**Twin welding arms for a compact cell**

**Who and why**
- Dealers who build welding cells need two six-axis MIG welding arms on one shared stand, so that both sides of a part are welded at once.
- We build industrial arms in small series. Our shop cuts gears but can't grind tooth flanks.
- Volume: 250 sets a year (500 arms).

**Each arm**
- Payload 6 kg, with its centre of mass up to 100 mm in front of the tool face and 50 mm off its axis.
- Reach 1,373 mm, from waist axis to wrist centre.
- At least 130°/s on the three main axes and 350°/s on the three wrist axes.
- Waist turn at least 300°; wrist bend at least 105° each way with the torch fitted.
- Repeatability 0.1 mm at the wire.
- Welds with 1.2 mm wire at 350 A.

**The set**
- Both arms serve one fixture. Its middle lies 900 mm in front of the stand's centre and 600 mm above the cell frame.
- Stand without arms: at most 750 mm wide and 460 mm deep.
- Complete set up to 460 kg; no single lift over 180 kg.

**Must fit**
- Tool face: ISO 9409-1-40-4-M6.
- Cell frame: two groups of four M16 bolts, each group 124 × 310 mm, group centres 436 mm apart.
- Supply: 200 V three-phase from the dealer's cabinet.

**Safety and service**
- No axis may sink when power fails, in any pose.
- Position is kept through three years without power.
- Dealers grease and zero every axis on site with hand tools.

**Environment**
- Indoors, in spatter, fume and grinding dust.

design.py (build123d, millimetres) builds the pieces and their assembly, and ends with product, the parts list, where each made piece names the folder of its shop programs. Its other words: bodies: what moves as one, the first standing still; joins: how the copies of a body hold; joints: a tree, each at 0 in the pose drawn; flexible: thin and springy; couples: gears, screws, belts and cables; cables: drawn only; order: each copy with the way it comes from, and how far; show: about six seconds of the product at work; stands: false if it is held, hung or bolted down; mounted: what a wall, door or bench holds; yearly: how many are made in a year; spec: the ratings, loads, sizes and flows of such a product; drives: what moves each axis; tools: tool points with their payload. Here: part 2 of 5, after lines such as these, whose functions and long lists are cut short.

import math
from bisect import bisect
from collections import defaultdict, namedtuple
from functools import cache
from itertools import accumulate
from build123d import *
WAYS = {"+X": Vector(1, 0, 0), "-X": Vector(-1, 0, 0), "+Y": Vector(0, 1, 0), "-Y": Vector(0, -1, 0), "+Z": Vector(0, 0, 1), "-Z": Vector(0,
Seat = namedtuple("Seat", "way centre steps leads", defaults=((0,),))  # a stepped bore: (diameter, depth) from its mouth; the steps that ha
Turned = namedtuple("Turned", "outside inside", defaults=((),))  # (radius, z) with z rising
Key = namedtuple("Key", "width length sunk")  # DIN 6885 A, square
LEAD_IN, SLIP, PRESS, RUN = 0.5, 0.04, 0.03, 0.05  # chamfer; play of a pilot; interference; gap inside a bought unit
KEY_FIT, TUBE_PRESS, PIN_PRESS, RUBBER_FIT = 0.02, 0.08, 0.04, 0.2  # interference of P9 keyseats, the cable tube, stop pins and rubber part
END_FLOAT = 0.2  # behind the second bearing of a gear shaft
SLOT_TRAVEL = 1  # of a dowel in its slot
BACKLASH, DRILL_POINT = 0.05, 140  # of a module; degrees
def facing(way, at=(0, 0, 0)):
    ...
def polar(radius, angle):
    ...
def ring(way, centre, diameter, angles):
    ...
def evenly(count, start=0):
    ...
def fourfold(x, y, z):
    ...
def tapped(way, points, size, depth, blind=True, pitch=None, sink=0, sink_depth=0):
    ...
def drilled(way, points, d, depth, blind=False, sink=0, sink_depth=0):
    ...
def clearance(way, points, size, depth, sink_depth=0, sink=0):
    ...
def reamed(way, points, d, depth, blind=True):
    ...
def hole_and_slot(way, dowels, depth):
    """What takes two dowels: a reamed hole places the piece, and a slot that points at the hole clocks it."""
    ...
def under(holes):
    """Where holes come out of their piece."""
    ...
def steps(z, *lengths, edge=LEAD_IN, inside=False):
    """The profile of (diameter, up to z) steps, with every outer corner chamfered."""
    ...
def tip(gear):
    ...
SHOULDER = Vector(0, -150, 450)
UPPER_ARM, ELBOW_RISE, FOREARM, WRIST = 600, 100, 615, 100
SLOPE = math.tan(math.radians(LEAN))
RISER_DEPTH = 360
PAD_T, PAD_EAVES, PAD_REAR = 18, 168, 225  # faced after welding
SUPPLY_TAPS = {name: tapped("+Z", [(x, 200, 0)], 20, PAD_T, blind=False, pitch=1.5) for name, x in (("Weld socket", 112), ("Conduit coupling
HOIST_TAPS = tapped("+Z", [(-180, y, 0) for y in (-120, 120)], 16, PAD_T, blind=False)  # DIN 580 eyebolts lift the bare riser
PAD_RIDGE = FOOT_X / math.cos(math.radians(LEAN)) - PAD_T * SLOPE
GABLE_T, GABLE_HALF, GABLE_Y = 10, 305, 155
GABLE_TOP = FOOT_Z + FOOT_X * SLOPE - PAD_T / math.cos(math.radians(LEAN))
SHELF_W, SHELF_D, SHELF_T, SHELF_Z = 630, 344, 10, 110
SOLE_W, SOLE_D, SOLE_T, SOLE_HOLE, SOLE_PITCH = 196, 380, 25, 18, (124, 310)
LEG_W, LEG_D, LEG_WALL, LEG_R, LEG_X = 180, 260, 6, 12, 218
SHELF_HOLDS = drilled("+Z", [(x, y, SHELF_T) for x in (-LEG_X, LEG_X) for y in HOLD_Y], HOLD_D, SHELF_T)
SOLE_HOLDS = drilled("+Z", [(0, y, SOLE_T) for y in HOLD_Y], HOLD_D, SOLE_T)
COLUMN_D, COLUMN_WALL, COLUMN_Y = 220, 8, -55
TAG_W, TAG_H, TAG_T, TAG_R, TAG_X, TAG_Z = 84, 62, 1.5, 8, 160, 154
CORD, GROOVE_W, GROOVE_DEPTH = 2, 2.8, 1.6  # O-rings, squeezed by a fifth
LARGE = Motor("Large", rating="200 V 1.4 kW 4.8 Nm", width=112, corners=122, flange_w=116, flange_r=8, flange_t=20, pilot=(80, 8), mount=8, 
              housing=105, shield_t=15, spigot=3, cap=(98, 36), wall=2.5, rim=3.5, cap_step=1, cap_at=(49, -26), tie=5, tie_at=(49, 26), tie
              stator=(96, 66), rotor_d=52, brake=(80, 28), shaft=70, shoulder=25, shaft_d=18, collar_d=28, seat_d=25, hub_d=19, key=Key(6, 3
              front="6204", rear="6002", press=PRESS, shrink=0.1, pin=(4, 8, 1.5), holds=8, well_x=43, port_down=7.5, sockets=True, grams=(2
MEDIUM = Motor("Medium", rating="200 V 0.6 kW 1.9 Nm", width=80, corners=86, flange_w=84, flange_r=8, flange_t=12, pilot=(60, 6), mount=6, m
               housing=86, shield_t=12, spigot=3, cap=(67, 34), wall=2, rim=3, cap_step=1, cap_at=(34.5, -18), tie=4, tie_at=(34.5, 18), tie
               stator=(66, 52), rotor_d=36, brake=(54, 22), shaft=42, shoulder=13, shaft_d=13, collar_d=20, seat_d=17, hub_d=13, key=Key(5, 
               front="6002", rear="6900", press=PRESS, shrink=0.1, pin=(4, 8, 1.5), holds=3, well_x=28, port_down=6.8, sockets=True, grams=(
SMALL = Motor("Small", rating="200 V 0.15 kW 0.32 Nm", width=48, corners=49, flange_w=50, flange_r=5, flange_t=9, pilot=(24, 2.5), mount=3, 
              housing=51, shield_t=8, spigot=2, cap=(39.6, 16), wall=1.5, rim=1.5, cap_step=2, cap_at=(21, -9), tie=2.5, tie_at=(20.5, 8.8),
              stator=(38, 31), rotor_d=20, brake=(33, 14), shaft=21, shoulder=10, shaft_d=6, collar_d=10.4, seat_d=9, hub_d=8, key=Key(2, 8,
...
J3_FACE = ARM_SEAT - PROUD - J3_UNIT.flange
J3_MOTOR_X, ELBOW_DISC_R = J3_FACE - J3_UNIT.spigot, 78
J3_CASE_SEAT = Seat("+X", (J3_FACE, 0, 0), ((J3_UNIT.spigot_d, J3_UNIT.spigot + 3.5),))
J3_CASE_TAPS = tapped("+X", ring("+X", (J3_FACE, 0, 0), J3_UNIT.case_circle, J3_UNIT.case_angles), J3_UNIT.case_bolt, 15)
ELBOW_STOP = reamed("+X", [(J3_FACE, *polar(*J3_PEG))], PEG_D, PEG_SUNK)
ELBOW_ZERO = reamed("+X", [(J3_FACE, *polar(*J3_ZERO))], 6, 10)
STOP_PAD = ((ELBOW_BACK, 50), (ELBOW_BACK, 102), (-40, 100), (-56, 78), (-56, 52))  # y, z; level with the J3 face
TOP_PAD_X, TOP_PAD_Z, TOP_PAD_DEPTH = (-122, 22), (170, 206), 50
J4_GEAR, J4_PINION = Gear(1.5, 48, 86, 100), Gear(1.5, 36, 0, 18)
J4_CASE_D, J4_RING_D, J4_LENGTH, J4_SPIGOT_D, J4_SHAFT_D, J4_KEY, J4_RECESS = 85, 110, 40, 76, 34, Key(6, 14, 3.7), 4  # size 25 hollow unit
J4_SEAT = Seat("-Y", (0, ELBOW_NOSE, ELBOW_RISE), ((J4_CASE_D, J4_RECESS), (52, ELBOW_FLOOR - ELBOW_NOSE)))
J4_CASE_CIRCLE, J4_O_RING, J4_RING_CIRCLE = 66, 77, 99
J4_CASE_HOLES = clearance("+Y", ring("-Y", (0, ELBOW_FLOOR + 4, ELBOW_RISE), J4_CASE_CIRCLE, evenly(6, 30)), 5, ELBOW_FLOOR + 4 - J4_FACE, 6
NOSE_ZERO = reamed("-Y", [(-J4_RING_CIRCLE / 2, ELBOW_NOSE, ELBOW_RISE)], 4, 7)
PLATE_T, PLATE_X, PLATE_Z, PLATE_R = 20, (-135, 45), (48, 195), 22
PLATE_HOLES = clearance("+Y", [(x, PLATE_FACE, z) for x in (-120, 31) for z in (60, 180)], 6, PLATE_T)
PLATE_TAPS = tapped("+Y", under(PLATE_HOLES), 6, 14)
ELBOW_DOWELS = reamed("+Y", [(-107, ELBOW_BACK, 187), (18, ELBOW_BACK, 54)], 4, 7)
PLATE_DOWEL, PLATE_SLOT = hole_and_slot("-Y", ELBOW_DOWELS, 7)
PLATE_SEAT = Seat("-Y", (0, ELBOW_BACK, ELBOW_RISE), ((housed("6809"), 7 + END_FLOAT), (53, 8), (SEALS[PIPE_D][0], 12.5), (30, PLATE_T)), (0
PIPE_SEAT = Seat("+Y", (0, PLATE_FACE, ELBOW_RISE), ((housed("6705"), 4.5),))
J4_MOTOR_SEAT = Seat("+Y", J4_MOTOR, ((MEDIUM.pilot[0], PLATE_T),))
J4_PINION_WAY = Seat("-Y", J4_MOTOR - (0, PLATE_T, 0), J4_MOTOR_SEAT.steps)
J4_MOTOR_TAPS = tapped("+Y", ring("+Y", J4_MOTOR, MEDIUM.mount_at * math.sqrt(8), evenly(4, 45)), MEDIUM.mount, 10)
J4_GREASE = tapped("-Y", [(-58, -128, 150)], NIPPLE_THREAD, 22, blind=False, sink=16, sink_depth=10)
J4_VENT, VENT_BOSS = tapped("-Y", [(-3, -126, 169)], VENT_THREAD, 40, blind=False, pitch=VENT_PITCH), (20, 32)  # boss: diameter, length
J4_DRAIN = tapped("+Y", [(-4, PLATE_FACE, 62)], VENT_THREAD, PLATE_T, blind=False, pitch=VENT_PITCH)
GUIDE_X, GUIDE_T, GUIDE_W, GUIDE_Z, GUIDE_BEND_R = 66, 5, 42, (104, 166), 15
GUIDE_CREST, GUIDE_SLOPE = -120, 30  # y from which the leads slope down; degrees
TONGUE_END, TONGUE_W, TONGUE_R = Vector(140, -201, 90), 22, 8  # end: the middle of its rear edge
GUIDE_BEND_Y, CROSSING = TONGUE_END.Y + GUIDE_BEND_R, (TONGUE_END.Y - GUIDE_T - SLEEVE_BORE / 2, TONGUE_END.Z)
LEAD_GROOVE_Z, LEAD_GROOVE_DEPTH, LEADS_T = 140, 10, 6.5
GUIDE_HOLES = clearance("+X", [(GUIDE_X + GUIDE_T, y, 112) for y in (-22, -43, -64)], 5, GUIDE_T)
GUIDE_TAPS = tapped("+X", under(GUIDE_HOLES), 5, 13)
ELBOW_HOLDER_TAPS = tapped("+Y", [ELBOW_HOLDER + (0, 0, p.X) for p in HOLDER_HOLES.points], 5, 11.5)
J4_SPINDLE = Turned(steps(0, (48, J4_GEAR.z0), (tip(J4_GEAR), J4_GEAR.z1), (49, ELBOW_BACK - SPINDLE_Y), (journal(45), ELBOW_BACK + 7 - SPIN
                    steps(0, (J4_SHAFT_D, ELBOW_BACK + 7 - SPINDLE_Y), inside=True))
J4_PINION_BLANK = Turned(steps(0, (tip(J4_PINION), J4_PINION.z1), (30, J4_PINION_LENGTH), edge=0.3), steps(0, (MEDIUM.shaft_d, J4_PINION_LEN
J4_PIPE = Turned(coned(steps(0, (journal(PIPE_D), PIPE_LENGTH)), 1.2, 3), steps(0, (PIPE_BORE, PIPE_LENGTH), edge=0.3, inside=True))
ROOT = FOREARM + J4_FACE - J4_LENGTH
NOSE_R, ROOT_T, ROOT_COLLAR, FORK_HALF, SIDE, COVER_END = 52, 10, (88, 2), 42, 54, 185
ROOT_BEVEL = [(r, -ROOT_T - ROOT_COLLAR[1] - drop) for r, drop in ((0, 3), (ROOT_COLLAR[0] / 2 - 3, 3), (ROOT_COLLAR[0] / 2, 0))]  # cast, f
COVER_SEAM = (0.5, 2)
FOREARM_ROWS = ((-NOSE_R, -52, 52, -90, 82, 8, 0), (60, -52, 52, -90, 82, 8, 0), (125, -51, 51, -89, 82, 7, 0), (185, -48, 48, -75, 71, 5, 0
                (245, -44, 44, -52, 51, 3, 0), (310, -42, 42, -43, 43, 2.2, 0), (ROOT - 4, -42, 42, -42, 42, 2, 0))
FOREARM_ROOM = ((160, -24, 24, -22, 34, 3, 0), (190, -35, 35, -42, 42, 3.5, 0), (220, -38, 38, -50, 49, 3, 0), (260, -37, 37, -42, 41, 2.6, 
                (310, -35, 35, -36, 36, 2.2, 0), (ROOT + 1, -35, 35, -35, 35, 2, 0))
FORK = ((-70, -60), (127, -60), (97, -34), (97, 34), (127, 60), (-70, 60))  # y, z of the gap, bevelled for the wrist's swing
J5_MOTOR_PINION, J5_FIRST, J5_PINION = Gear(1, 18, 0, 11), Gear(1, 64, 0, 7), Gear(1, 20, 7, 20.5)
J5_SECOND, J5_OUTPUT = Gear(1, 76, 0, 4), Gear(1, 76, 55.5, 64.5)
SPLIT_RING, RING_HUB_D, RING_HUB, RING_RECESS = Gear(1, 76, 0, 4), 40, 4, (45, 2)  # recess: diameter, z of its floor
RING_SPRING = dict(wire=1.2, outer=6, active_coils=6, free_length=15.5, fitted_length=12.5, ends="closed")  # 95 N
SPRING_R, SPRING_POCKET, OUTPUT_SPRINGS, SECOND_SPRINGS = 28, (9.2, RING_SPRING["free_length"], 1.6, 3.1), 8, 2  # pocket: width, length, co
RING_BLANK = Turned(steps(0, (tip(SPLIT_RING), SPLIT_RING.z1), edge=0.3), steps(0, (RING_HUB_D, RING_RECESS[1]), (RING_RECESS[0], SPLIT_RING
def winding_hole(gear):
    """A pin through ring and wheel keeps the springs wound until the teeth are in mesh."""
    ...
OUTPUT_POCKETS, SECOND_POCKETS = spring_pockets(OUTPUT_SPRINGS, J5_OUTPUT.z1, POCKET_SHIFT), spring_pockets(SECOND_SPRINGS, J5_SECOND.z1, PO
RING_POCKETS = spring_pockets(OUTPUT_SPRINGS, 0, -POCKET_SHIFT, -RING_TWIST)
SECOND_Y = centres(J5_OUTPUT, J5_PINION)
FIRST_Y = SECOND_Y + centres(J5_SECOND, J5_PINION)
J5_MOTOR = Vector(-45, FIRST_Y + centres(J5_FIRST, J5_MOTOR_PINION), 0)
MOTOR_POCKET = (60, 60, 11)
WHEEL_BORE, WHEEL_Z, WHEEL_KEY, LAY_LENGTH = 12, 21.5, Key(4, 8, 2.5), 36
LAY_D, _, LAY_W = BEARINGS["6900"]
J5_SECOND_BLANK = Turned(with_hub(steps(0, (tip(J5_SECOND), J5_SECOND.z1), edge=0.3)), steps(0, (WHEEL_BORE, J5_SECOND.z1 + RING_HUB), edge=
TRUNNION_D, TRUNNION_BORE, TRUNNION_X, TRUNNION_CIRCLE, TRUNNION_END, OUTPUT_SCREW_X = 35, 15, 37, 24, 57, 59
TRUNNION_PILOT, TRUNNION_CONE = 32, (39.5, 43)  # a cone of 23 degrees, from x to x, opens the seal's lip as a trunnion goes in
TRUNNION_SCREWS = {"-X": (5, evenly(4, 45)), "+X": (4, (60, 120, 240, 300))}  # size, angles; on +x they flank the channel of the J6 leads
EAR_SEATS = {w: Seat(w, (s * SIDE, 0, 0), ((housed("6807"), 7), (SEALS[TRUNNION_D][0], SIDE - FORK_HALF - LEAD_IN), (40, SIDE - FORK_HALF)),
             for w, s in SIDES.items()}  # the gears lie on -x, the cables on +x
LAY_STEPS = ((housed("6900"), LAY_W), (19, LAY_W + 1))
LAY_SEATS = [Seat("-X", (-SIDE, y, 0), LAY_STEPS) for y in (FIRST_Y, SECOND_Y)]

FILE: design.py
GEAR_ROOMS = ((0, 41, 16), (SECOND_Y, 41, 24), (FIRST_Y, 35, 24), (J5_MOTOR.Y, 33, 15))  # y, radius, depth
COVER_SEATS = [Seat("+X", (2 * LAY_W - SIDE - LAY_LENGTH, y, 0), [(d, depth + END_FLOAT) for d, depth in LAY_STEPS]) for y in (FIRST_Y, SECOND_Y)]
CABLE_ROOM, COIL_ROOM = (-20, 154, 66, 19), (38, 23)  # from y, to y, width, depth; radius, depth
# Between the trunnion's bush and a clip on the forearm, each J6 lead lies in a flat spiral, so J5 winds it like a clock spring and doesn't twist it
Coil = namedtuple("Coil", "d angle x in_clip")  # angle: of its hole in the bush; x: of its spiral; in_clip: x, z from the clip's middle
COILS = {"power": Coil(4, 90, 74, (1.2, -1.2)), "signal": Coil(3, -30, 70, (0, 2.2)), "earth": Coil(3, 210, 66.5, (-2.2, 0))}
COIL_RISE = ((1.3, 2.75, 100, (1, 1.5, 1.5)), (0.05, 5, 145, (0.05, 0.5, 1)), (0, 6, 190, (0, 0, 1)))  # under the spiral and radius, in diameters; angle; way
COIL_R, COIL_END = 32, 945  # radius and angle at which the spirals end
LEAD_CLIP, LEAD_CLIP_REACH = (7.5, 8, 1.5), 10  # bore, width, wall; from its screw to its bore
LEAD_CLIP_TAP = tapped("+X", [(SIDE, 40, -25)], 3, 7)
COVER_SCREWS, COVER_GRIP = [(y, s * z) for y, z in ((24, 40.5), (117, 39), (175, 24)) for s in (-1, 1)], 13
COVER_HOLES = {w: clearance(w, [(s * 90, y, z) for y, z in COVER_SCREWS], 4, 90 - SIDE, 90 - SIDE - COVER_GRIP) for w, s in SIDES.items()}
COVER_TAPS = {w: tapped(w, under(h), 4, 8.5) for w, h in COVER_HOLES.items()}
FOREARM_DOWELS = reamed("-X", [(-SIDE, 80, 41), (-SIDE, 158, -37)], 4, 7)
COVER_DOWEL, COVER_SLOT = hole_and_slot("+X", FOREARM_DOWELS, 7)
COVER_JACKS = tapped("-X", [(-90, 140, z) for z in (-38.5, 38.5)], 4, 90 - SIDE, blind=False, sink=8, sink_depth=90 - SIDE - COVER_GRIP)  # its own screws push the cover off
J5_GREASE = tapped("-X", [(-90, J5_MOTOR.Y + 12, 0)], NIPPLE_THREAD, 22, blind=False, sink=18, sink_depth=14)
J5_VENT = tapped("-X", [(-91, -24, 12)], VENT_THREAD, 23, blind=False, pitch=VENT_PITCH, sink=14, sink_depth=4)
# Wrist connectors have 2 x 3 poles at 3.0 pitch; the motors' plugs pass through the trunnion, and its slit bush goes in after them
JUNCTION, JUNCTION_PLUG, JUNCTION_SINK = ((-18, 6), 13, 11), ((-24, -8), 10, 8.2), 3.5  # from and to, width, height
JUNCTION_TAPS = tapped("+X", [(SIDE, 90, z) for z in (22.5, 7.5, -22.5, -7.5)], 3, 8)  # power and signal of J5, then of J6
FOREARM_EARTH_TAP = tapped("+X", [(SIDE, 101, 0)], 3, 7)
J5_ZERO = (-40, 11)  # y, z
EAR_ZERO = reamed("+X", [(SIDE, *J5_ZERO)], 4, SIDE - FORK_HALF, blind=False)
ROOT_SEAT = Seat("+Y", (0, ROOT, 0), ((J4_SPIGOT_D, 3.5),))
ROOT_TAPS = tapped("+Y", ring("+Y", (0, ROOT, 0), J4_RING_CIRCLE, evenly(6, 30)), 5, ROOT_T, blind=False)
ROOT_DOWELS = reamed("+Y", ring("+Y", (0, ROOT, 0), J4_RING_CIRCLE, (0, 180)), 4, ROOT_T, blind=False)  # for the reducer's dowel and the gauge pin

# ---- Wrist: origin at the wrist centre, z along J6
WRIST_FRONT, WRIST_BACK, WRIST_D, WRIST_BORE, WRIST_HALF, WRIST_BOSS_D = 48, -47, 70, 58, 40, 54
J6_D, J6_NOSE_D, J6_CIRCLE, J6_FACE, J6_FLANGE, J6_OUT, J6_OUT_D, J6_PILOT_D = 79, 63, 70, 56, 72, 86, 48, 44  # size 17 strain-wave unit
J6_O_RING = 50  # between case and adapter; the motor's O-ring and shaft seal close the grease room's back
J6_GREASE = [tapped(w, [(s * J6_D / 2, 0, (J6_FACE + J6_FLANGE) / 2)], VENT_THREAD, (J6_D - J6_OUT_D) / 2 + 1, blind=False, pitch=VENT_PITCH, sink=11, sink_depth=LEAD_IN)
             for w, s in SIDES.items()]  # inlet and outlet; their plugs lie flush, to pass the fork
WRIST_RECESS = (SMALL.flange_w + 0.4, SMALL.flange_w + 0.4, 4.5, 13)
LEAD_CHANNEL = (34, 13, -22)  # cored beside the motor for its leads: out to x, width, back to z
J6_HOLES = clearance("+Z", ring("+Z", (0, 0, J6_FLANGE), J6_CIRCLE, evenly(6, 30)), 4, J6_FLANGE - WRIST_FRONT)
WRIST_TAPS = tapped("+Z", under(J6_HOLES), 4, 8)
ADAPTER = Turned(steps(WRIST_FRONT, (J6_D, J6_FACE), (J6_PILOT_D - SLIP, J6_FACE + 2)), steps(WRIST_FRONT, (SMALL.pilot[0], J6_FACE + 2), inside=True))
ADAPTER_HOLES = clearance("-Z", under(J6_HOLES), 4, J6_FACE - WRIST_FRONT)
ADAPTER_TAPS = tapped("-Z", fourfold(SMALL.mount_at, SMALL.mount_at, WRIST_FRONT), SMALL.mount, J6_FACE - WRIST_FRONT, blind=False)
WRIST_SEATS = {w: Seat(w, (s * WRIST_HALF, 0, 0), ((TRUNNION_PILOT, WRIST_HALF - TRUNNION_X),)) for w, s in SIDES.items()}
WRIST_SIDE_TAPS = {w: tapped(w, ring(w, WAYS[w] * TRUNNION_X, TRUNNION_CIRCLE, [a + 90 for a in angles]), size, 12, blind=False) for w, (size, angles) in TRUNNION_SCREWS.items()}
WRIST_DOWEL = reamed("-X", [(-TRUNNION_X, 0, -TRUNNION_CIRCLE / 2)], 4, 5)
WRIST_WAY = drilled("+X", [(TRUNNION_X, 0, 0)], TRUNNION_BORE, 11)
WRIST_ZERO = reamed("+X", [(WRIST_HALF, J5_ZERO[1], -J5_ZERO[0])], 4, 8)._replace(sink=6, sink_depth=3.5)
J6_ZEROS = reamed("-Y", [(0, -J6_D / 2, 30)], 4, 5), reamed("-Y", [(0, -25, 93)], 4, 5)  # in housing and flange, for a gauge with two pins
J5_MOTOR_SEAT = Seat("-X", (-SIDE, J5_MOTOR.Y, 0), ((SMALL.pilot[0], SIDE + J5_MOTOR.X),))
J5_MOTOR_TAPS = tapped("-X", ring("-X", J5_MOTOR_SEAT.centre, SMALL.mount_at * math.sqrt(8), evenly(4, 45)), SMALL.mount, SIDE + J5_MOTOR.X, blind=False)
FLANGE_D, FLANGE_RECESS, FLANGE_CIRCLE, FLANGE_FLOOR, FLANGE_PILOT = 50, 25, 40, 91, 26  # ISO 9409-1-40-4-M6
TOOL_FLANGE = Turned(steps(J6_OUT - 2, (FLANGE_PILOT - SLIP / 2, J6_OUT), (FLANGE_D, WRIST)), [(3, J6_OUT - 2), (3, FLANGE_FLOOR), (FLANGE_RECESS / 2, FLANGE_FLOOR),
                                                                                           (FLANGE_RECESS / 2, WRIST - LEAD_IN), (FLANGE_RECESS / 2 + LEAD_IN, WRIST)])
FLANGE_HOLES = clearance("+Z", ring("+Z", (0, 0, FLANGE_FLOOR), 17, evenly(6)), 4, FLANGE_FLOOR - J6_OUT + 2)
J6_OUT_TAPS = tapped("+Z", under(FLANGE_HOLES), 4, 7)
FLANGE_TAPS = tapped("+Z", ring("+Z", (0, 0, WRIST), FLANGE_CIRCLE, evenly(4, 45)), 6, WRIST - J6_OUT, blind=False)
FLANGE_DOWEL = reamed("+Z", [(0, FLANGE_CIRCLE / 2, WRIST)], 6, 7)
J6_OUT_DOWEL = reamed("+Z", [(19, 0, J6_OUT)], 4, 6)
FLANGE_BACK_DOWEL = reamed("-Z", J6_OUT_DOWEL.points, 4, 7)

# ---- Torch: disc, collision mount and clamp have z = 0 on the tool flange; the torch has z along its body
DISC_T, MOUNT_D, MOUNT_END, TORCH_AT = 14, 66, 84, 113  # depths
INSULATOR = Turned(steps(-4, (FLANGE_RECESS - SLIP / 2, 0), (MOUNT_D, DISC_T)))
INSULATOR_HOLES = clearance("+Z", ring("+Z", (0, 0, DISC_T), FLANGE_CIRCLE, evenly(4, 45)), 6, DISC_T, 9.5, sink=13)
MOUNT_HOLES = clearance("+Z", ring("+Z", (0, 0, 54), 54, evenly(4, 15)), 5, 54 - DISC_T, 31)
INSULATOR_TAPS = tapped("+Z", under(MOUNT_HOLES), 5, DISC_T, blind=False)
# Dowels, a peg and a key clock every joint from the reducer to the neck, and each joint fits one way only
INSULATOR_PIN_HOLE = reamed("-Z", [(0, FLANGE_CIRCLE / 2, 0)], 6, 6)
INSULATOR_DOWELS = reamed("+Z", ring("+Z", (0, 0, DISC_T), 54, (-10, 165)), 4, 7)
MOUNT_FOOT_DOWELS = reamed("-Z", INSULATOR_DOWELS.points, 4, 6)
MOUNT_DOWELS = reamed("+Z", [(-14, 0, MOUNT_END), (14, -4, MOUNT_END)], 4, 6)
SADDLE_DOWEL, SADDLE_SLOT = hole_and_slot("-Z", MOUNT_DOWELS, 7)
CLAMP_W, CLAMP_Y, CLAMP_GAP, CLAMP_CAP_T, SHANK_D = 46, (-46, 16), 1, 19, 26
SADDLE_R, CLAMP_CAP_R = 5, 11
SADDLE_HOLES = clearance("+Z", [(0, y, TORCH_AT - CLAMP_GAP / 2) for y in (-8, 8)], 6, TORCH_AT - CLAMP_GAP / 2 - MOUNT_END, 21.5)
MOUNT_TAPS = tapped("+Z", under(SADDLE_HOLES), 6, 12)
SADDLE_PEG_HOLE = reamed("-Z", [(0, -30, MOUNT_END)], 5, TORCH_AT - MOUNT_END - SHANK_D / 2 + 1, blind=False)
CLAMP_HOLES = clearance("+Z", [(x, y, TORCH_AT + CLAMP_CAP_T) for x in (-17.5, 17.5) for y in (-36, 6)], 4, CLAMP_CAP_T - CLAMP_GAP / 2, 11.5)
CLAMP_TAPS = tapped("+Z", [p - (0, 0, CLAMP_GAP) for p in under(CLAMP_HOLES)], 4, 10)
HANDLE_D, HANDLE_TOP, NECK_TOP, NOSE_D, NOSE_END = 52, 160, -28, 36, -70
# The neck is a conductor in an insulating sleeve in a dead jacket. The three are slid together straight and bent as one
NECK_D, NECK_WALL, NECK_RUN, NECK_BEND_R, NECK_BEND = 14, 2.5, (130, 62), 100, 22
JACKET_D, JACKET_WALL, JACKET_SHORT = 18, 1, (37, 4)  # short of the conductor's two ends
SOCKET_D, SOCKET_Z, SOCKET_RING_Z, NECK_KEY, NECK_KEY_Z = 30, (-62, -48), -35, Key(3, 12, 1.5), -54  # the body's slit brass socket
NECK_SCREWS = clearance("+Y", [(-10.5, NOSE_D / 2, sum(SOCKET_Z) / 2)], 5, NOSE_D / 2 + CLAMP_GAP / 2, NOSE_D / 2 - 5, sink=9)
NECK_SCREW_TAPS = tapped("+Y", under(NECK_SCREWS), 5, 9, blind=False)
NECK_THREAD, NECK_PITCH, NECK_TAP = 10, 1, 12
DIFFUSER_STUD = (9, 8.4, 2)  # length, relief's diameter and width
STEM_D, STEM_FLATS = 12, (10, 10)  # spanner flats: across, length
BUSH_THREAD, NOZZLE_THREAD, BUSH_Z, NOZZLE_Z, BUSH_END, DIFFUSER_END, RELIEF = 14, 22, 4, 8, 22, 48, (1.6, 2)  # relief: under the thread, width
DIFFUSER = Turned(steps(-DIFFUSER_STUD[0], (NECK_THREAD, -DIFFUSER_STUD[2]), (DIFFUSER_STUD[1], 0), (18, BUSH_Z), (BUSH_THREAD - RELIEF[0], BUSH_Z + RELIEF[1]),
                        (BUSH_THREAD, BUSH_END), (STEM_D, DIFFUSER_END), edge=0.3), [(2.5, -DIFFUSER_STUD[0]), (2.5, DIFFUSER_END)])
GAS_HOLES = [drilled(w, [WAYS[w] * STEM_D / 2 + (0, 0, 29)], 2, 4) for w in ("+X", "-X", "+Y", "-Y")]
GAS_BORE = drilled("-Z", [(0, 0, -DIFFUSER_STUD[0])], 6.5, 42, blind=True)  # lets the gas pass round the liner
TIP_TAP = tapped("+Z", [(0, 0, DIFFUSER_END)], 6, 9, blind=False)
SKIRT_Z = -8  # the bush's skirt covers the diffuser's collar and the jacket's end
NOZZLE_BUSH = Turned(steps(SKIRT_Z, (26, NOZZLE_Z), (NOZZLE_THREAD - RELIEF[0], NOZZLE_Z + RELIEF[1]), (NOZZLE_THREAD, BUSH_END), edge=0.3),
                     steps(SKIRT_Z, (JACKET_D + 0.4, BUSH_Z), (BUSH_THREAD - NECK_PITCH, BUSH_END), edge=0.3, inside=True))
BUSH_TAP = tapped("-Z", [(0, 0, BUSH_Z)], BUSH_THREAD, BUSH_END - BUSH_Z, blind=False, pitch=NECK_PITCH)
NOZZLE_TAP = tapped("-Z", [(0, 0, NOZZLE_Z)], NOZZLE_THREAD, 16, pitch=NECK_PITCH)
NOZZLE = Turned([(12.5, NOZZLE_Z), (13, NOZZLE_Z + LEAD_IN), (13, 56), (9.5, 78)], [(11, NOZZLE_Z), (10.5, NOZZLE_Z + LEAD_IN), (10.5, 56), (8, 78)])


# ======== Features, used inside BuildPart
def turn(profile, plane=Plane.XY, mode=Mode.ADD, rounds=()):
    """Revolves a closed (radius, z) profile about the plane's normal. rounds: (corner's index, radius)."""
    with BuildSketch(Plane(plane.origin, plane.x_dir, -plane.y_dir)) as half:
        Polygon(*profile, align=None)
        for k, radius in rounds:
            fillet(half.vertices().sort_by_distance((*profile[k], 0))[0], radius)
    revolve(half.sketch, Axis(plane.origin, plane.z_dir), mode=mode)


def turn_blank(blank):
    turn([*blank.outside, *reversed(blank.inside or [(0, blank.outside[0][1]), (0, blank.outside[-1][1])])])


def rod(d, z0, z1, plane=Plane.XY, mode=Mode.ADD, bore=0):
    turn([(bore / 2, z0), (d / 2, z0), (d / 2, z1), (bore / 2, z1)], plane, mode)


def slab(plane, w, h, r=0):
    with BuildSketch(plane) as sketch:
        RectangleRounded(w, h, r) if r else Rectangle(w, h)
    return sketch.sketch


def outline(plane, points, r=0):
    with BuildSketch(plane) as sketch:
        Polygon(*points, align=None)
        if r:
            fillet(sketch.vertices(), r)
    return sketch.sketch


def block(x, y, z, r=0, mode=Mode.ADD):
    extrude(slab(facing("+Z", (sum(x) / 2, sum(y) / 2, z[0])), x[1] - x[0], y[1] - y[0], r), z[1] - z[0], mode=mode)


def pilot_hole(h):
    """Diameter and full depth of the drill under a tap or reamer."""
    return {"tap": (round(h.d - h.pitch + 0.001, 1 if h.d > 2.5 else 2), h.depth + 3 * h.pitch), "ream": (h.d - 0.2, h.depth + 1), "drill": (h.d, h.depth)}[h.kind]


def drill(*patterns):
    for h in patterns:
        core, depth = pilot_hole(h)
        mouth = [(h.sink / 2, 0), (h.sink / 2, -h.sink_depth), (h.d / 2, -h.sink_depth)] if h.sink else [(h.d / 2, 0)]
        point = [(core / 2, -h.depth), (core / 2, -depth), (0, -depth - core / 2 / math.tan(math.radians(DRILL_POINT / 2)))]
        with BuildPart(mode=Mode.PRIVATE) as tool:
            turn(list(dict.fromkeys([(0, 0), *mouth, (h.d / 2, -h.depth), *(point if h.blind else [(0, -h.depth)])])))
        with Locations(*[facing(h.way, p).location for p in h.points]):
            add(tool.part, mode=Mode.SUBTRACT)


def bore(*seats):
    for seat in seats:
        profile, top = [(0, 0)], 0
        for k, (d, depth) in enumerate(seat.steps):
            mouth = [(d / 2 + LEAD_IN, -top), (d / 2, -top - LEAD_IN)] if k in seat.leads else [(d / 2, -top)]
            profile, top = profile + mouth + [(d / 2, -depth)], depth
        turn(profile + [(0, -top)], facing(seat.way, seat.centre), Mode.SUBTRACT)


def cut_slot(slot):
    with BuildSketch(slot.plane) as mouth:
        SlotCenterToCenter(SLOT_TRAVEL, slot.width)
    extrude(mouth.sketch, -slot.depth, mode=Mode.SUBTRACT)


def flats(across, z0, z1):
    with Locations((0, 0, (z0 + z1) / 2)), PolarLocations(across, 2):
        Box(across, 2 * across, z1 - z0, mode=Mode.SUBTRACT)


def groove(mean_d, plane):
    """An O-ring's groove in the face at the plane."""
    rod(mean_d + GROOVE_W, -GROOVE_DEPTH, 0, plane, Mode.SUBTRACT, mean_d - GROOVE_W)


def keyway_top(d, key):
    return d / 2 + key.width - key.sunk + 0.2


def hub_keyway(d, key, z0, z1):
    block((0, keyway_top(d, key)), (-key.width / 2, key.width / 2), (z0, z1), mode=Mode.SUBTRACT)


def key_shape(d, key, z, mode=Mode.ADD):
    """A round-ended key on the +x side of a shaft, or its seat."""
    with BuildSketch(facing("+X", (d / 2 - key.sunk, 0, z))) as slot:
        SlotOverall(key.length, key.width - KEY_FIT * (mode == Mode.SUBTRACT), rotation=90)
    extrude(slot.sketch, key.width, mode=mode)


def cut_teeth(gear):
    """Involute gaps, 20 degrees; a tooth stands on +x."""
    pitch_r = gear.module * gear.teeth / 2
    base_r, root_r, out_r = pitch_r * math.cos(math.radians(20)), pitch_r - 1.25 * gear.module, pitch_r + 1.2 * gear.module
    involute = lambda r: math.tan(a := math.acos(min(base_r / r, 1))) - a
    half_gap = lambda r: math.degrees((math.pi / 2 + BACKLASH) / gear.teeth - involute(pitch_r) + involute(r))
    flank = [polar(r, half_gap(r)) for r in (max(base_r, root_r), pitch_r, out_r)]
    other, root = [(x, -y) for x, y in flank], polar(root_r, half_gap(root_r))
    with BuildSketch() as gap:
        with BuildLine():
            ThreePointArc(*flank)
            Line(flank[-1], other[-1])
            ThreePointArc(*other)
            Polyline(*dict.fromkeys([other[0], (root[0], -root[1]), root, flank[0]]))
        make_face()
    gaps = [Pos(0, 0, gear.z0) * Rot(0, 0, a) * gap.face() for a in evenly(gear.teeth, 180 / gear.teeth)]
    extrude(gaps, gear.z1 - gear.z0, dir=(0, 0, 1), mode=Mode.SUBTRACT)


def full_section(x, y0, y1, z0, z1, n, mid, slope):
    """The outline across X at x. n: 2 an ellipse, 6 nearly square. Both halves lean in from mid by slope, the draft."""
    y, half, edges = (y0 + y1) / 2, (y1 - y0) / 2, []
    for high in (z1 - mid, z0 - mid):
        lean = min(slope * abs(high), 0.6 * half)
        turns = [k * math.pi / 400 for k in range(401)]
        rise = [abs(math.sin(t)) ** (2 / n) if 0 < k < 400 else 0 for k, t in enumerate(turns)]
        fine = [(x, y + (half - lean * r) * math.copysign(abs(math.cos(t)) ** (2 / n), math.cos(t)), mid + high * r) for t, r in zip(turns, rise)]
        run = [0, *accumulate(math.dist(a, b) for a, b in zip(fine, fine[1:]))]
        spots = [(bisect(run, s := run[-1] * k / 12) - 1, s) for k in range(1, 12)]
        between = [Vector(fine[i]) + (Vector(fine[i + 1]) - Vector(fine[i])) * ((s - run[i]) / (run[i + 1] - run[i])) for i, s in spots]
        ways = [Vector(0, -lean, way * high).normalized() * (run[-1] / 12) for way in (1, -1)]
        edges.append(Edge.make_spline([Vector(fine[0]), *between, Vector(fine[-1])], ways, parameters=list(range(13)), scale=False))
    return Wire(edges)


def barrel_end(row, radius):
    """Rows that round off the first row about Z."""
    x, y0, y1, z0, z1, n, mid = row
    shares = [(f, 1 - (1 - f) ** 4 * 1.3) for f in (0.12, 0.2, 0.3, 0.4, 0.5, 0.6, 0.7, 0.8, 0.87, 0.93, 0.97, 0.99, 1)]
    return [(x + radius * (1 - math.sqrt(1 - f * f)), y0 * f, y1 * f, mid + (z0 - mid) * g, mid + (z1 - mid) * g, n, mid) for f, g in shares]


def even_rows(rows, count):
    """Rows at even steps, on curves that pass through the given ones without overshooting."""
    gaps = [math.hypot(b[0] - a[0], max(abs(v - u) for u, v in zip(a[1:5], b[1:5]))) for a, b in zip(rows, rows[1:])]
    rates = [[(v - u) / h for u, v in zip(a, b)] for a, b, h in zip(rows, rows[1:], gaps)]
    slopes = [rates[0], *([2 * p * q / (p + q) if p * q > 0 else 0 for p, q in zip(a, b)] for a, b in zip(rates, rates[1:])), rates[-1]]
    out = []
    for i in range(count):
        s, k = i * sum(gaps) / (count - 1), 0
        while k < len(gaps) - 1 and s > gaps[k]:
            s, k = s - gaps[k], k + 1
        t, h = s / gaps[k], gaps[k]
        out.append([(1 + 2 * t) * (1 - t) ** 2 * a + t * (1 - t) ** 2 * h * p + t * t * (3 - 2 * t) * b + t * t * (t - 1) * h * q
                    for a, b, p, q in zip(rows[k], rows[k + 1], slopes[k], slopes[k + 1])])
    return out


def sculpted(rows, plane, count=14, draft=0):
    """A smooth solid along the plane's X through rows."""
    rows = even_rows(rows, count)
    steep = [min(math.hypot(1, (b[2] - a[2]) / (b[0] - a[0])), 4) for a, b in zip(rows[:1] + rows, rows[1:] + rows[-1:])]
    return Solid.make_loft([plane * full_section(*r, math.tan(math.radians(draft)) * s) for r, s in zip(rows, steep)])


ELBOW_PLANE, FOREARM_PLANE = Plane((0, 0, 0), (0, -1, 0), (0, 0, 1)), Plane((0, 0, 0), (0, 1, 0), (1, 0, 0))


# ======== Riser
def make_riser_pad():
    with BuildPart() as pad:
        block((-PAD_RIDGE, PAD_EAVES), (-RISER_DEPTH / 2, PAD_REAR), (-PAD_T, 0))
        drill(PAD_TAPS, PAD_DOWELS, HOIST_TAPS, *SUPPLY_TAPS.values())
    return pad.part


def make_left_riser_pad():
    with BuildPart() as pad:
        add(make_riser_pad())
        mirror(about=Plane.YZ, mode=Mode.REPLACE)
    return pad.part


def make_riser_gable():
    eaves, sill = GABLE_TOP - GABLE_HALF * SLOPE, SHELF_Z + SHELF_T
    with BuildPart() as gable:
        extrude(outline(Plane.XY, [(-GABLE_HALF, sill), (GABLE_HALF, sill), (GABLE_HALF, eaves), (0, GABLE_TOP), (-GABLE_HALF, eaves)]), GABLE_T)
    return gable.part


def make_riser_shelf():
    with BuildPart() as shelf:
        with BuildSketch():
            Rectangle(SHELF_W, SHELF_D)
            with Locations((-LEG_X, 0), (0, COLUMN_Y), (LEG_X, 0)):
                Circle(20, mode=Mode.SUBTRACT)  # vents of the welded hollows
        extrude(amount=SHELF_T)
        drill(SHELF_HOLDS)
    return shelf.part


def make_riser_leg():
    with BuildPart() as leg:
        with BuildSketch():
            RectangleRounded(LEG_W, LEG_D, LEG_R)
            RectangleRounded(LEG_W - 2 * LEG_WALL, LEG_D - 2 * LEG_WALL, LEG_R - LEG_WALL, mode=Mode.SUBTRACT)
        extrude(amount=SHELF_Z - SOLE_T)
    return leg.part


def make_riser_column():
    with BuildPart() as column:
        rod(COLUMN_D, 0, SHELF_Z, bore=COLUMN_D - 2 * COLUMN_WALL)
    return column.part


def make_riser_sole():
    with BuildPart() as sole:
        with BuildSketch():
            RectangleRounded(SOLE_W, SOLE_D, 10)
            with GridLocations(*SOLE_PITCH, 2, 2):
                Circle(SOLE_HOLE / 2, mode=Mode.SUBTRACT)  # for M16 into the cell's frame
        extrude(amount=SOLE_T)
        drill(SOLE_HOLDS)
    return sole.part


def make_station_plate():
    with BuildPart() as plate:
        extrude(slab(Plane.XY, TAG_W, TAG_H, TAG_R), TAG_T)
    return plate.part


# ======== Base and turret
def base_body():
    with BuildPart() as body:
        extrude(slab(Plane.XY, FOOT_W, FOOT_W, FOOT_R), FOOT_T, taper=2)
        turn([(0, FOOT_T), (BASE_R + 4, FOOT_T), (BASE_R - 0.4, FOOT_T + 5), (BASE_TOP_R, BASE_H), (0, BASE_H)], rounds=[(2, 8), (3, 3)])
        with BuildSketch(facing("-Y", (0, PORCH_Y, 0))) as porch:
            Trapezoid(PORCH_W, PORCH_H, 88.8, align=(Align.CENTER, Align.MIN))
            fillet(porch.vertices().group_by(Axis.Y)[-1], 8)
        extrude(amount=85)
    return body.part


def base_room():
    with BuildPart() as room:
        turn([(0, 0), (BASE_R - BASE_WALL, 0), (BASE_TOP_R - BASE_WALL, BASE_H - BASE_LID), (0, BASE_H - BASE_LID)], rounds=[(2, 30)])
        pads = [(side * (BASE_R - BASE_WALL), 0, EYE_Z - 20) for side in SIDES.values()]
        for at in (*pads, BASE_STOP.points[0] - (0, 0, J1_PEG_SUNK + 16)):  # behind the eyebolts' threads and the stop peg
            turn([(0, 0), (BASE_PAD_D / 2 - 2, 0), (BASE_PAD_D / 2, 70), (0, 70)], facing("+Z", at), Mode.SUBTRACT, rounds=[(1, 8)])
        block((-BASE_R, DRAIN_X + 10), (-DRAIN_RIB / 2, DRAIN_RIB / 2), (DRAIN_Z - DRAIN_RIB / 2, BASE_H), 10, Mode.SUBTRACT)
        extrude(slab(facing("-Y", (0, PORCH_Y, WINDOW_Z)), *WINDOW), 80)
    return room.part


def make_base():
    with BuildPart() as base:
        add(base_body())
        add(base_room(), mode=Mode.SUBTRACT)
        bore(BASE_SEAT)
        drill(FOOT_HOLES, FOOT_DOWELS, FIXTURE_HOLES, BASE_TAPS, BASE_DOWEL, BASE_STOP, BASE_ZERO, BASE_HOLDER_TAPS, PANEL_TAPS, BASE_EARTH_TAP)
        drill(*EYE_TAPS.values(), *J1_DRAIN_WAYS, J1_DRAIN, BASE_STOP_SCREW)
    return base.part


def make_connector_panel():
    with BuildPart() as panel:
        extrude(slab(facing("+Y", (0, PORCH_Y, WINDOW_Z)), *PANEL[:2], 6), PANEL[2])
        for name in ("power", "signal"):
            extrude(slab(facing("-Y", INLETS[name]), *INLET_CUT), PANEL[2], mode=Mode.SUBTRACT)
        drill(PANEL_HOLES, INLET_TAPS, FEEDER_SOCKET_TAP, GAS_TAP, EARTH_TAP, BATTERY_TAPS, BATTERY_WAY)
    return panel.part


def make_turned(blank, *holes):
    with BuildPart() as piece:
        turn_blank(blank)
        drill(*holes)
    return piece.part


def make_cable_tube():
    return make_turned(CABLE_TUBE)


def make_stop_peg():
    return make_turned(STOP_PEG)


def make_j1_stop_peg():
    with BuildPart() as peg:
        turn_blank(J1_STOP_PEG)
        flats(J1_PEG_FLATS, 0, J1_PEG_OUT)
        drill(J1_PEG_TAP)
    return peg.part


def make_j1_stop_pin():
    return make_turned(J1_STOP_PIN)


def make_j2_stop_pin():
    return make_turned(J2_STOP_PIN)

def turret_cheek():
    """The upright that carries the shoulder, with its raised faces."""
    def touch(point, hand):
        dy, dz = point[0] - SHOULDER.Y, point[1] - SHOULDER.Z
        y, z = polar(CHEEK_R, math.degrees(math.atan2(dz, dy) + hand * math.acos(CHEEK_R / math.hypot(dy, dz))))
        return SHOULDER.Y + y, SHOULDER.Z + z

    with BuildPart() as cheek:
        with BuildSketch(Plane.YZ.offset(CHEEK_X[0])):
            with BuildLine():
                Polyline(touch(CHEEK_TOE, -1), CHEEK_TOE, CHEEK_HEEL, touch(CHEEK_HEEL, 1))
                ThreePointArc(touch(CHEEK_HEEL, 1), (SHOULDER.Y, SHOULDER.Z + CHEEK_R), touch(CHEEK_TOE, -1))
            make_face()
        extrude(amount=CHEEK_X[1] - CHEEK_X[0])
        fillet(cheek.edges().filter_by(Axis.X, reverse=True), 4)
        rod(J2_UNIT.d + 3, -6, 0, facing("+X", J2_CENTRE))
        rod(STOP_BOSS_D, -6, 0, facing("+X", J2_STOP.centre))
        extrude(slab(facing("+X", J2_MOTOR_SEAT.centre), PLINTH_W, PLINTH_W, 10), 6)
    return cheek.part


def cheek_blend():
    """The sweep from the deck up into the cheek, under the J2 motor."""
    toe = CHEEK_X[0] - BLEND_R
    with BuildPart() as blend:
        block((toe + 4, CHEEK_X[0] + 6), (-DECK_R, BLEND_Y), (DECK_TOP - 8, DECK_TOP + BLEND_R - 4))
        rod(2 * BLEND_R, -DECK_R, 0, facing("+Y", (toe, 0, DECK_TOP + BLEND_R)), Mode.SUBTRACT)
        turn([(0, DECK_Z), (DECK_R - 1, DECK_Z), (DECK_R - 4, DECK_TOP + BLEND_R), (0, DECK_TOP + BLEND_R)], mode=Mode.INTERSECT)
    return blend.part


def turret_body():
    boss_r, boss_h = J1_STOP_BOSS[0] / 2, J1_STOP_BOSS[1]
    with BuildPart() as body:
        turn([(0, DECK_Z), (DECK_R, DECK_Z), (DECK_R - 1.5, DECK_TOP), (COLLAR_D / 2 + 2, DECK_TOP), (COLLAR_D / 2, COLLAR_TOP), (0, COLLAR_TOP)],
             rounds=[(2, 8), (3, 3), (4, 3)])
        turn([(0, 0), (boss_r, 0), (boss_r - 1.2, boss_h), (0, boss_h)], facing("+Z", J1_STOP.centre), rounds=[(2, 4)])
        turn([(0, DECK_Z - J1_MOTOR.Z), (PLINTH_FOOT_D / 2, DECK_Z - J1_MOTOR.Z), (PLINTH_W / 2 - 6, -PLINTH_T), (0, -PLINTH_T)], facing("+Z", J1_MOTOR))
        extrude(slab(facing("-Z", J1_MOTOR), PLINTH_W, PLINTH_W, 10), PLINTH_T)
        block((DECK_R - 10, GATE_X), (-11.7, 11.7), (DECK_Z, DECK_Z + 24))
        add([turret_cheek(), cheek_blend()])
        extrude(outline(Plane.YZ.offset(GUSSET_X[0]), GUSSET), GUSSET_X[1] - GUSSET_X[0])
    return body.part


def make_turret():
    with BuildPart() as turret:
        add(turret_body())
        rod(GEAR_ROOM_D, DECK_Z, CEILING, mode=Mode.SUBTRACT)
        rod(PINION_ROOM_D, PINION_FLOOR - J1_MOTOR.Z, 0, facing("+Z", J1_MOTOR), Mode.SUBTRACT)
        rod(J2_ROOM[0], J2_ROOM[1] - J2_FACE, 0, facing("+X", J2_CENTRE), Mode.SUBTRACT)
        bore(J1_CASE_SEAT, J1_HUB_SEAT, J1_MOTOR_SEAT, J1_STOP, J2_CASE_SEAT, J2_MOTOR_SEAT, J2_MOTOR_BORE, J2_STOP)
        drill(DECK_HOLES, PLINTH_HOLES, J1_MOTOR_TAPS, J2_CASE_TAPS, J2_MOTOR_TAPS, J1_KNOCK_OUT, J2_KNOCK_OUT, CLIP_TAP, SUPPLY_CLIP_TAP)
        drill(J1_GREASE, J2_GREASE, J2_GREASE_WAY, DECK_ZERO, CHEEK_ZERO)
    return turret.part


def make_keyed_gear(blank, gear, key):
    with BuildPart() as wheel:
        turn_blank(blank)
        hub_keyway(2 * min(blank.inside)[0], key, blank.inside[0][1], blank.inside[-1][1])
        cut_teeth(gear)
    return wheel.part


def make_centre_gear():
    return make_keyed_gear(CENTRE_BLANK, CENTRE_GEAR, SLEEVE_KEY)


def make_j1_pinion():
    return make_keyed_gear(J1_PINION_BLANK, J1_PINION, LARGE.key)


# ======== Upper arm
def arm_outline(x, inset):
    """Both hubs, joined by a long hollow arc on each side."""
    low, high = HUB_R[0] + WAIST_R, HUB_R[1] + WAIST_R
    z = (low ** 2 - high ** 2 + UPPER_ARM ** 2) / (2 * UPPER_ARM)
    centre, top = Vector(math.sqrt(low ** 2 - z ** 2), z), Vector(0, UPPER_ARM)
    a, b, waist = centre.normalized() * (HUB_R[0] - inset), top + (centre - top).normalized() * (HUB_R[1] - inset), centre.X - WAIST_R - inset
    with BuildSketch(Plane.YZ.offset(x)) as sketch:
        with BuildLine():
            ThreePointArc((-a.X, a.Y), (0, inset - HUB_R[0]), a)
            ThreePointArc(a, (waist, z), b)
            ThreePointArc(b, (0, UPPER_ARM + HUB_R[1] - inset), (-b.X, b.Y))
            ThreePointArc((-b.X, b.Y), (-waist, z), (-a.X, a.Y))
        make_face()
    return sketch.sketch


def hub_ear(z, reach, angle, width, start):
    """A drafted ear on a hub's rim, from x = start to just past the parting."""
    middle = reach - 25
    loft([slab(facing("+X", Vector(x, 0, z) + (0, *polar(middle, angle))).rotated((angle, 0, 0)), 50 - 2 * inset, width - 2 * inset, 7.5 - inset)
          for x, inset in ((start, (ARM_PARTING - start) / 40), (ARM_PARTING, 0), (ARM_PARTING + 4, 0.2))], ruled=True)


def upper_arm_body(stock=0):
    """stock: what the casting has more on its inner side."""
    middle, length = sum(RIDGE_Z) / 2, RIDGE_Z[1] - RIDGE_Z[0]
    at = lambda x, z: facing("+X", (x, 0, z))
    top, inner = ARM_PAD_X - 2, ARM_INNER - stock
    with BuildPart() as body:
        loft([arm_outline(top, 1.4), arm_outline(ARM_PARTING, 0), arm_outline(ARM_OUTER, 0.6)], ruled=True)
        fillet(body.faces().sort_by(Axis.X)[-1].edges(), 9)
        pad = [(inner, ARM_PAD_Z[0] - 2 * stock), (ARM_PAD_X - 0.8 * stock, ARM_PAD_Z[0] - stock), (ARM_PAD_X - 0.8 * stock, ARM_PAD_Z[1] + stock), (inner, ARM_PAD_Z[1] + 2 * stock)]
        extrude(outline(facing("-Y"), [(0, 0), (inner, 0), *pad, (inner, UPPER_ARM), (0, UPPER_ARM)]), 100, both=True, mode=Mode.SUBTRACT)
        for radius, z in zip(HUB_R, (0, UPPER_ARM)):
            horns = [(ARM_SEAT, 0.8 * radius), (top, 0.93 * radius), (top, -0.93 * radius), (ARM_SEAT, -0.8 * radius)]
            extrude(outline(facing("-Y", (0, 0, z)), horns), 100, both=True, mode=Mode.SUBTRACT)
        turn([(0, -30), (PEG_TRACK[0] + 2, -30), (PEG_TRACK[0], 0), (0, 0)], at(PEG_TRACK[1], UPPER_ARM), Mode.SUBTRACT)
        hub_ear(UPPER_ARM, *J3_LUG, ARM_INNER + 1)
        for radius, z, (zero_r, angle) in zip(HUB_R, (0, UPPER_ARM), (J2_ZERO, J3_ZERO)):
            turn([(0, -40), (radius + 8, -40), (radius + 4, 0), (0, 0)], at(ARM_SEAT, z), Mode.SUBTRACT)  # room for the reducer's case
            hub_ear(z, zero_r + 8, angle, 16, ARM_SEAT)
        loft([slab(at(ARM_OUTER - 1, middle), 96, length, 20), slab(at(ARM_RIDGE, middle), 58, length - 50, 12)])
        loft([slab(at(GROOVE_FLOOR, middle), 32, length - 60, 12), slab(at(ARM_RIDGE + 1, middle), 40, length + 70, 16)], mode=Mode.SUBTRACT)
        for z0, z1, width in ARM_POCKETS:
            with BuildPart(mode=Mode.SUBTRACT) as pocket:
                extrude(slab(at(top, (z0 + z1) / 2), width, z1 - z0, 22), POCKET_FLOOR - top, taper=2)
                fillet(pocket.faces().sort_by(Axis.X)[-1].edges(), 5)
    return body.part


def make_upper_arm():
    with BuildPart() as arm:
        add(upper_arm_body())
        bore(*ARM_RECESSES, *ARM_PILOTS)
        drill(*ARM_HOLES, ARM_DRAINS, ARM_VENTS, ARM_DOWELS, ARM_ZEROS, ARM_HOLDER_TAPS, ARM_BRACKET_TAPS, ARM_PAD_TAPS)
    return arm.part


def make_harness_holder():
    half, t = HOLDER_GAP / 2, HOLDER_T
    with BuildPart() as holder:
        with BuildSketch(Plane.XZ) as hat:
            Polygon((0, HOLDER_GAP), (half, HOLDER_GAP), (half, 0), (HOLDER_SPAN / 2, 0), (HOLDER_SPAN / 2, t), (half + t, t),
                    (half + t, HOLDER_GAP + t), (0, HOLDER_GAP + t), align=None)
            for corner, radius in (((half, HOLDER_GAP), HOLDER_R), ((half + t, t), HOLDER_R), ((half, 0), HOLDER_R + t), ((half + t, HOLDER_GAP + t), HOLDER_R + t)):
                fillet(hat.vertices().sort_by_distance((*corner, 0))[0], radius)
            mirror(about=Plane.YZ)
        extrude(amount=HOLDER_W / 2, both=True)
        drill(HOLDER_HOLES)
    return holder.part


def make_feeder_bracket():
    with BuildPart() as bracket:
        extrude(outline(Plane.YZ.offset(BRACKET_X), BRACKET, 10), BRACKET_T)
        rod(FEEDER_BORE + 1, 0, BRACKET_T, facing("+X", (BRACKET_X, *FEEDER_AXIS)), Mode.SUBTRACT)
        drill(BRACKET_HOLES, FEEDER_HOLES)
    return bracket.part


# ======== Elbow
def elbow_body():
    with BuildPart() as body:
        add(sculpted(ELBOW_ROWS, ELBOW_PLANE))
        turn([(0, J3_MOTOR_X - 3), (ELBOW_DISC_R, J3_MOTOR_X + 1.5), (ELBOW_DISC_R, J3_FACE), (0, J3_FACE)], Plane.YZ, rounds=[(1, 6)])
        extrude(outline(Plane.YZ.offset(J3_FACE), STOP_PAD), 24, dir=(-1, 0, 0))
        turn([(0, 0), (VENT_BOSS[0] / 2, 0), (VENT_BOSS[0] / 2 + 1, VENT_BOSS[1]), (0, VENT_BOSS[1])], facing("+Y", J4_VENT.points[0]), rounds=[(1, 2)])
        (x0, x1), (z0, z1) = TOP_PAD_X, TOP_PAD_Z
        extrude(slab(facing("-Y", ((x0 + x1) / 2, ELBOW_BACK, (z0 + z1) / 2)), x1 - x0, z1 - z0, 6), TOP_PAD_DEPTH, taper=2)
    return body.part


def make_elbow_housing():
    with BuildPart() as elbow:
        add(elbow_body())
        add(sculpted(ELBOW_ROOM, ELBOW_PLANE), mode=Mode.SUBTRACT)
        block((GUIDE_X, J3_FACE), (ELBOW_NOSE, ELBOW_BACK + 1), (GUIDE_Z[0] - 1, GUIDE_Z[1] + 1), mode=Mode.SUBTRACT)
        block((GUIDE_X - LEAD_GROOVE_DEPTH, J3_FACE), (ELBOW_NOSE, ELBOW_BACK + 1), (LEAD_GROOVE_Z - GUIDE_W / 2, LEAD_GROOVE_Z + GUIDE_W / 2), mode=Mode.SUBTRACT)
        bore(J3_CASE_SEAT, J4_SEAT)
        drill(GUIDE_TAPS, J3_CASE_TAPS, J4_CASE_HOLES, PLATE_TAPS, ELBOW_DOWELS, ELBOW_HOLDER_TAPS, ELBOW_STOP, ELBOW_ZERO, NOSE_ZERO, J4_GREASE, J4_VENT)
    return elbow.part


def guide_outline(end):
    """The guide seen along x, out to y = end."""
    slope, shoulder = math.radians(GUIDE_SLOPE), GUIDE_BEND_Y + 8
    edge = lambda hand, z: (GUIDE_CREST + (z - LEAD_GROOVE_Z) / math.tan(slope) - hand * GUIDE_W / 2 / math.sin(slope), z)
    low, high = TONGUE_END.Z - TONGUE_W / 2, TONGUE_END.Z + TONGUE_W / 2
    top = LEAD_GROOVE_Z + (shoulder - GUIDE_CREST) * math.tan(slope) + GUIDE_W / 2 / math.cos(slope)
    return [(ELBOW_BACK, GUIDE_Z[0]), (ELBOW_BACK, GUIDE_Z[1]), edge(1, GUIDE_Z[1]), (shoulder, top), (shoulder, high), (end, high), (end, low), edge(-1, low), edge(-1, GUIDE_Z[0])]


def make_harness_guide():
    bend = Vector(GUIDE_X + GUIDE_T + GUIDE_BEND_R, GUIDE_BEND_Y, TONGUE_END.Z)
    with BuildPart() as guide:
        extrude(outline(Plane.YZ.offset(GUIDE_X), guide_outline(bend.Y)), GUIDE_T, dir=(1, 0, 0))
        revolve(guide.faces().sort_by(Axis.Y)[0], Axis(bend, (0, 0, 1)), 90)
        extrude(guide.faces().sort_by(Axis.X)[-1], TONGUE_END.X - bend.X, dir=(1, 0, 0))
        fillet(guide.edges().filter_by(Axis.Y).group_by(Axis.X)[-1], TONGUE_R)
        drill(GUIDE_HOLES)
    return guide.part


def make_j4_motor_plate():
    with BuildPart() as plate:
        extrude(slab(facing("+Y", (sum(PLATE_X) / 2, ELBOW_BACK, sum(PLATE_Z) / 2)), PLATE_X[1] - PLATE_X[0], PLATE_Z[1] - PLATE_Z[0], PLATE_R), PLATE_T)
        bore(PLATE_SEAT, PIPE_SEAT, J4_MOTOR_SEAT, J4_PINION_WAY)
        drill(PLATE_HOLES, PLATE_DOWEL, J4_MOTOR_TAPS, J4_DRAIN)
        cut_slot(PLATE_SLOT)
    return plate.part


def make_j4_spindle_gear():
    return make_keyed_gear(J4_SPINDLE, J4_GEAR, J4_KEY)


def make_j4_pinion():
    return make_keyed_gear(J4_PINION_BLANK, J4_PINION, MEDIUM.key)


def make_j4_cable_pipe():
    return make_turned(J4_PIPE)


# ======== Forearm and wrist
@cache
def forearm_skin():
    return sculpted([*barrel_end(FOREARM_ROWS[0], NOSE_R), *FOREARM_ROWS[1:]], FOREARM_PLANE, 40, 1.5)


def cover_space(side, mode, face=SIDE, seam=(0, 0)):
    """What a side cover takes of the skin. seam: the gap at its tail, inside and outside."""
    plan = [(face, -70), (100, -70), (100, COVER_END - seam[1]), (face, COVER_END - seam[0])]
    extrude(outline(Plane.XY, [(side * x, y) for x, y in plan]), 70, both=True, mode=mode)


def fork_gap(mode):
    extrude(outline(Plane.YZ, FORK, 6), FORK_HALF, both=True, mode=mode)


def make_forearm():
    with BuildPart() as forearm:
        add(forearm_skin())
        for side in SIDES.values():
            cover_space(side, Mode.SUBTRACT)
        rod(J4_RING_D, -ROOT_T, 0, facing("+Y", (0, ROOT, 0)))
        turn([*ROOT_BEVEL, (ROOT_COLLAR[0] / 2, -ROOT_T), (0, -ROOT_T)], facing("+Y", (0, ROOT, 0)))
        fork_gap(Mode.SUBTRACT)
        extrude(slab(facing("+X", J5_MOTOR), *MOTOR_POCKET), SIDE - J5_MOTOR.X, mode=Mode.SUBTRACT)
        add(sculpted(FOREARM_ROOM, FOREARM_PLANE), mode=Mode.SUBTRACT)
        bore(*EAR_SEATS.values(), *LAY_SEATS, J5_MOTOR_SEAT, ROOT_SEAT)
        drill(*COVER_TAPS.values(), FOREARM_DOWELS, J5_MOTOR_TAPS, JUNCTION_TAPS, LEAD_CLIP_TAP, FOREARM_EARTH_TAP, EAR_ZERO, ROOT_TAPS, ROOT_DOWELS)
    return forearm.part


def make_gear_cover():
    with BuildPart() as cover:
        add(forearm_skin())
        cover_space(-1, Mode.INTERSECT, seam=COVER_SEAM)
        for y, radius, depth in GEAR_ROOMS:
            rod(2 * radius, 0, depth, facing("-X", (-SIDE, y, 0)), Mode.SUBTRACT)
        bore(*COVER_SEATS)
        drill(COVER_HOLES["-X"], COVER_DOWEL, COVER_JACKS, J5_GREASE, J5_VENT)
        cut_slot(COVER_SLOT)
    return cover.part


def cable_room():
    y0, y1, width, depth = CABLE_ROOM
    radius, roof = COIL_ROOM
    with BuildPart() as room:
        extrude(slab(facing("+X", (SIDE - 3, (y0 + y1) / 2, 0)), y1 - y0, width, 28), depth + 3, taper=3)
        fillet(room.faces().sort_by(Axis.X)[-1].edges(), 5)
        turn([(0, -3), (radius + 0.5, -3), (radius - 0.5, roof), (0, roof)], Plane.YZ.offset(SIDE), rounds=[(2, 3)])
    return room.part


def make_cable_cover():
    with BuildPart() as cover:
        add(forearm_skin())
        cover_space(1, Mode.INTERSECT, seam=COVER_SEAM)
        add(cable_room(), mode=Mode.SUBTRACT)
        drill(COVER_HOLES["+X"])
    return cover.part


def disc_blank(gear, bore_d):
    return Turned(steps(gear.z0, (tip(gear), gear.z1), edge=0.3), steps(gear.z0, (bore_d, gear.z1), edge=0.3, inside=True))


def make_j5_motor_pinion():
    return make_keyed_gear(disc_blank(J5_MOTOR_PINION, SMALL.shaft_d), J5_MOTOR_PINION, SMALL.key)


def make_j5_first_wheel():
    return make_keyed_gear(disc_blank(J5_FIRST, WHEEL_BORE), J5_FIRST, WHEEL_KEY)


def cut_spring_pockets(places):
    width, length, corner, depth = SPRING_POCKET
    for place in places:
        extrude(slab(Plane(place), width, length, corner), depth, both=True, mode=Mode.SUBTRACT)


def make_j5_second_wheel():
    with BuildPart() as wheel:
        add(make_keyed_gear(J5_SECOND_BLANK, J5_SECOND, WHEEL_KEY))
        cut_spring_pockets(SECOND_POCKETS)
        drill(winding_hole(J5_SECOND))
    return wheel.part


def make_j5_split_ring():
    with BuildPart() as split_ring:
        turn_blank(RING_BLANK)
        cut_spring_pockets(RING_POCKETS)
        drill(winding_hole(SPLIT_RING))
        cut_teeth(SPLIT_RING)
    return split_ring.part


def make_ring_spring():
    return make_ring(RING_SPRING["outer"] - 2 * RING_SPRING["wire"], RING_SPRING["outer"], RING_SPRING["fitted_length"])
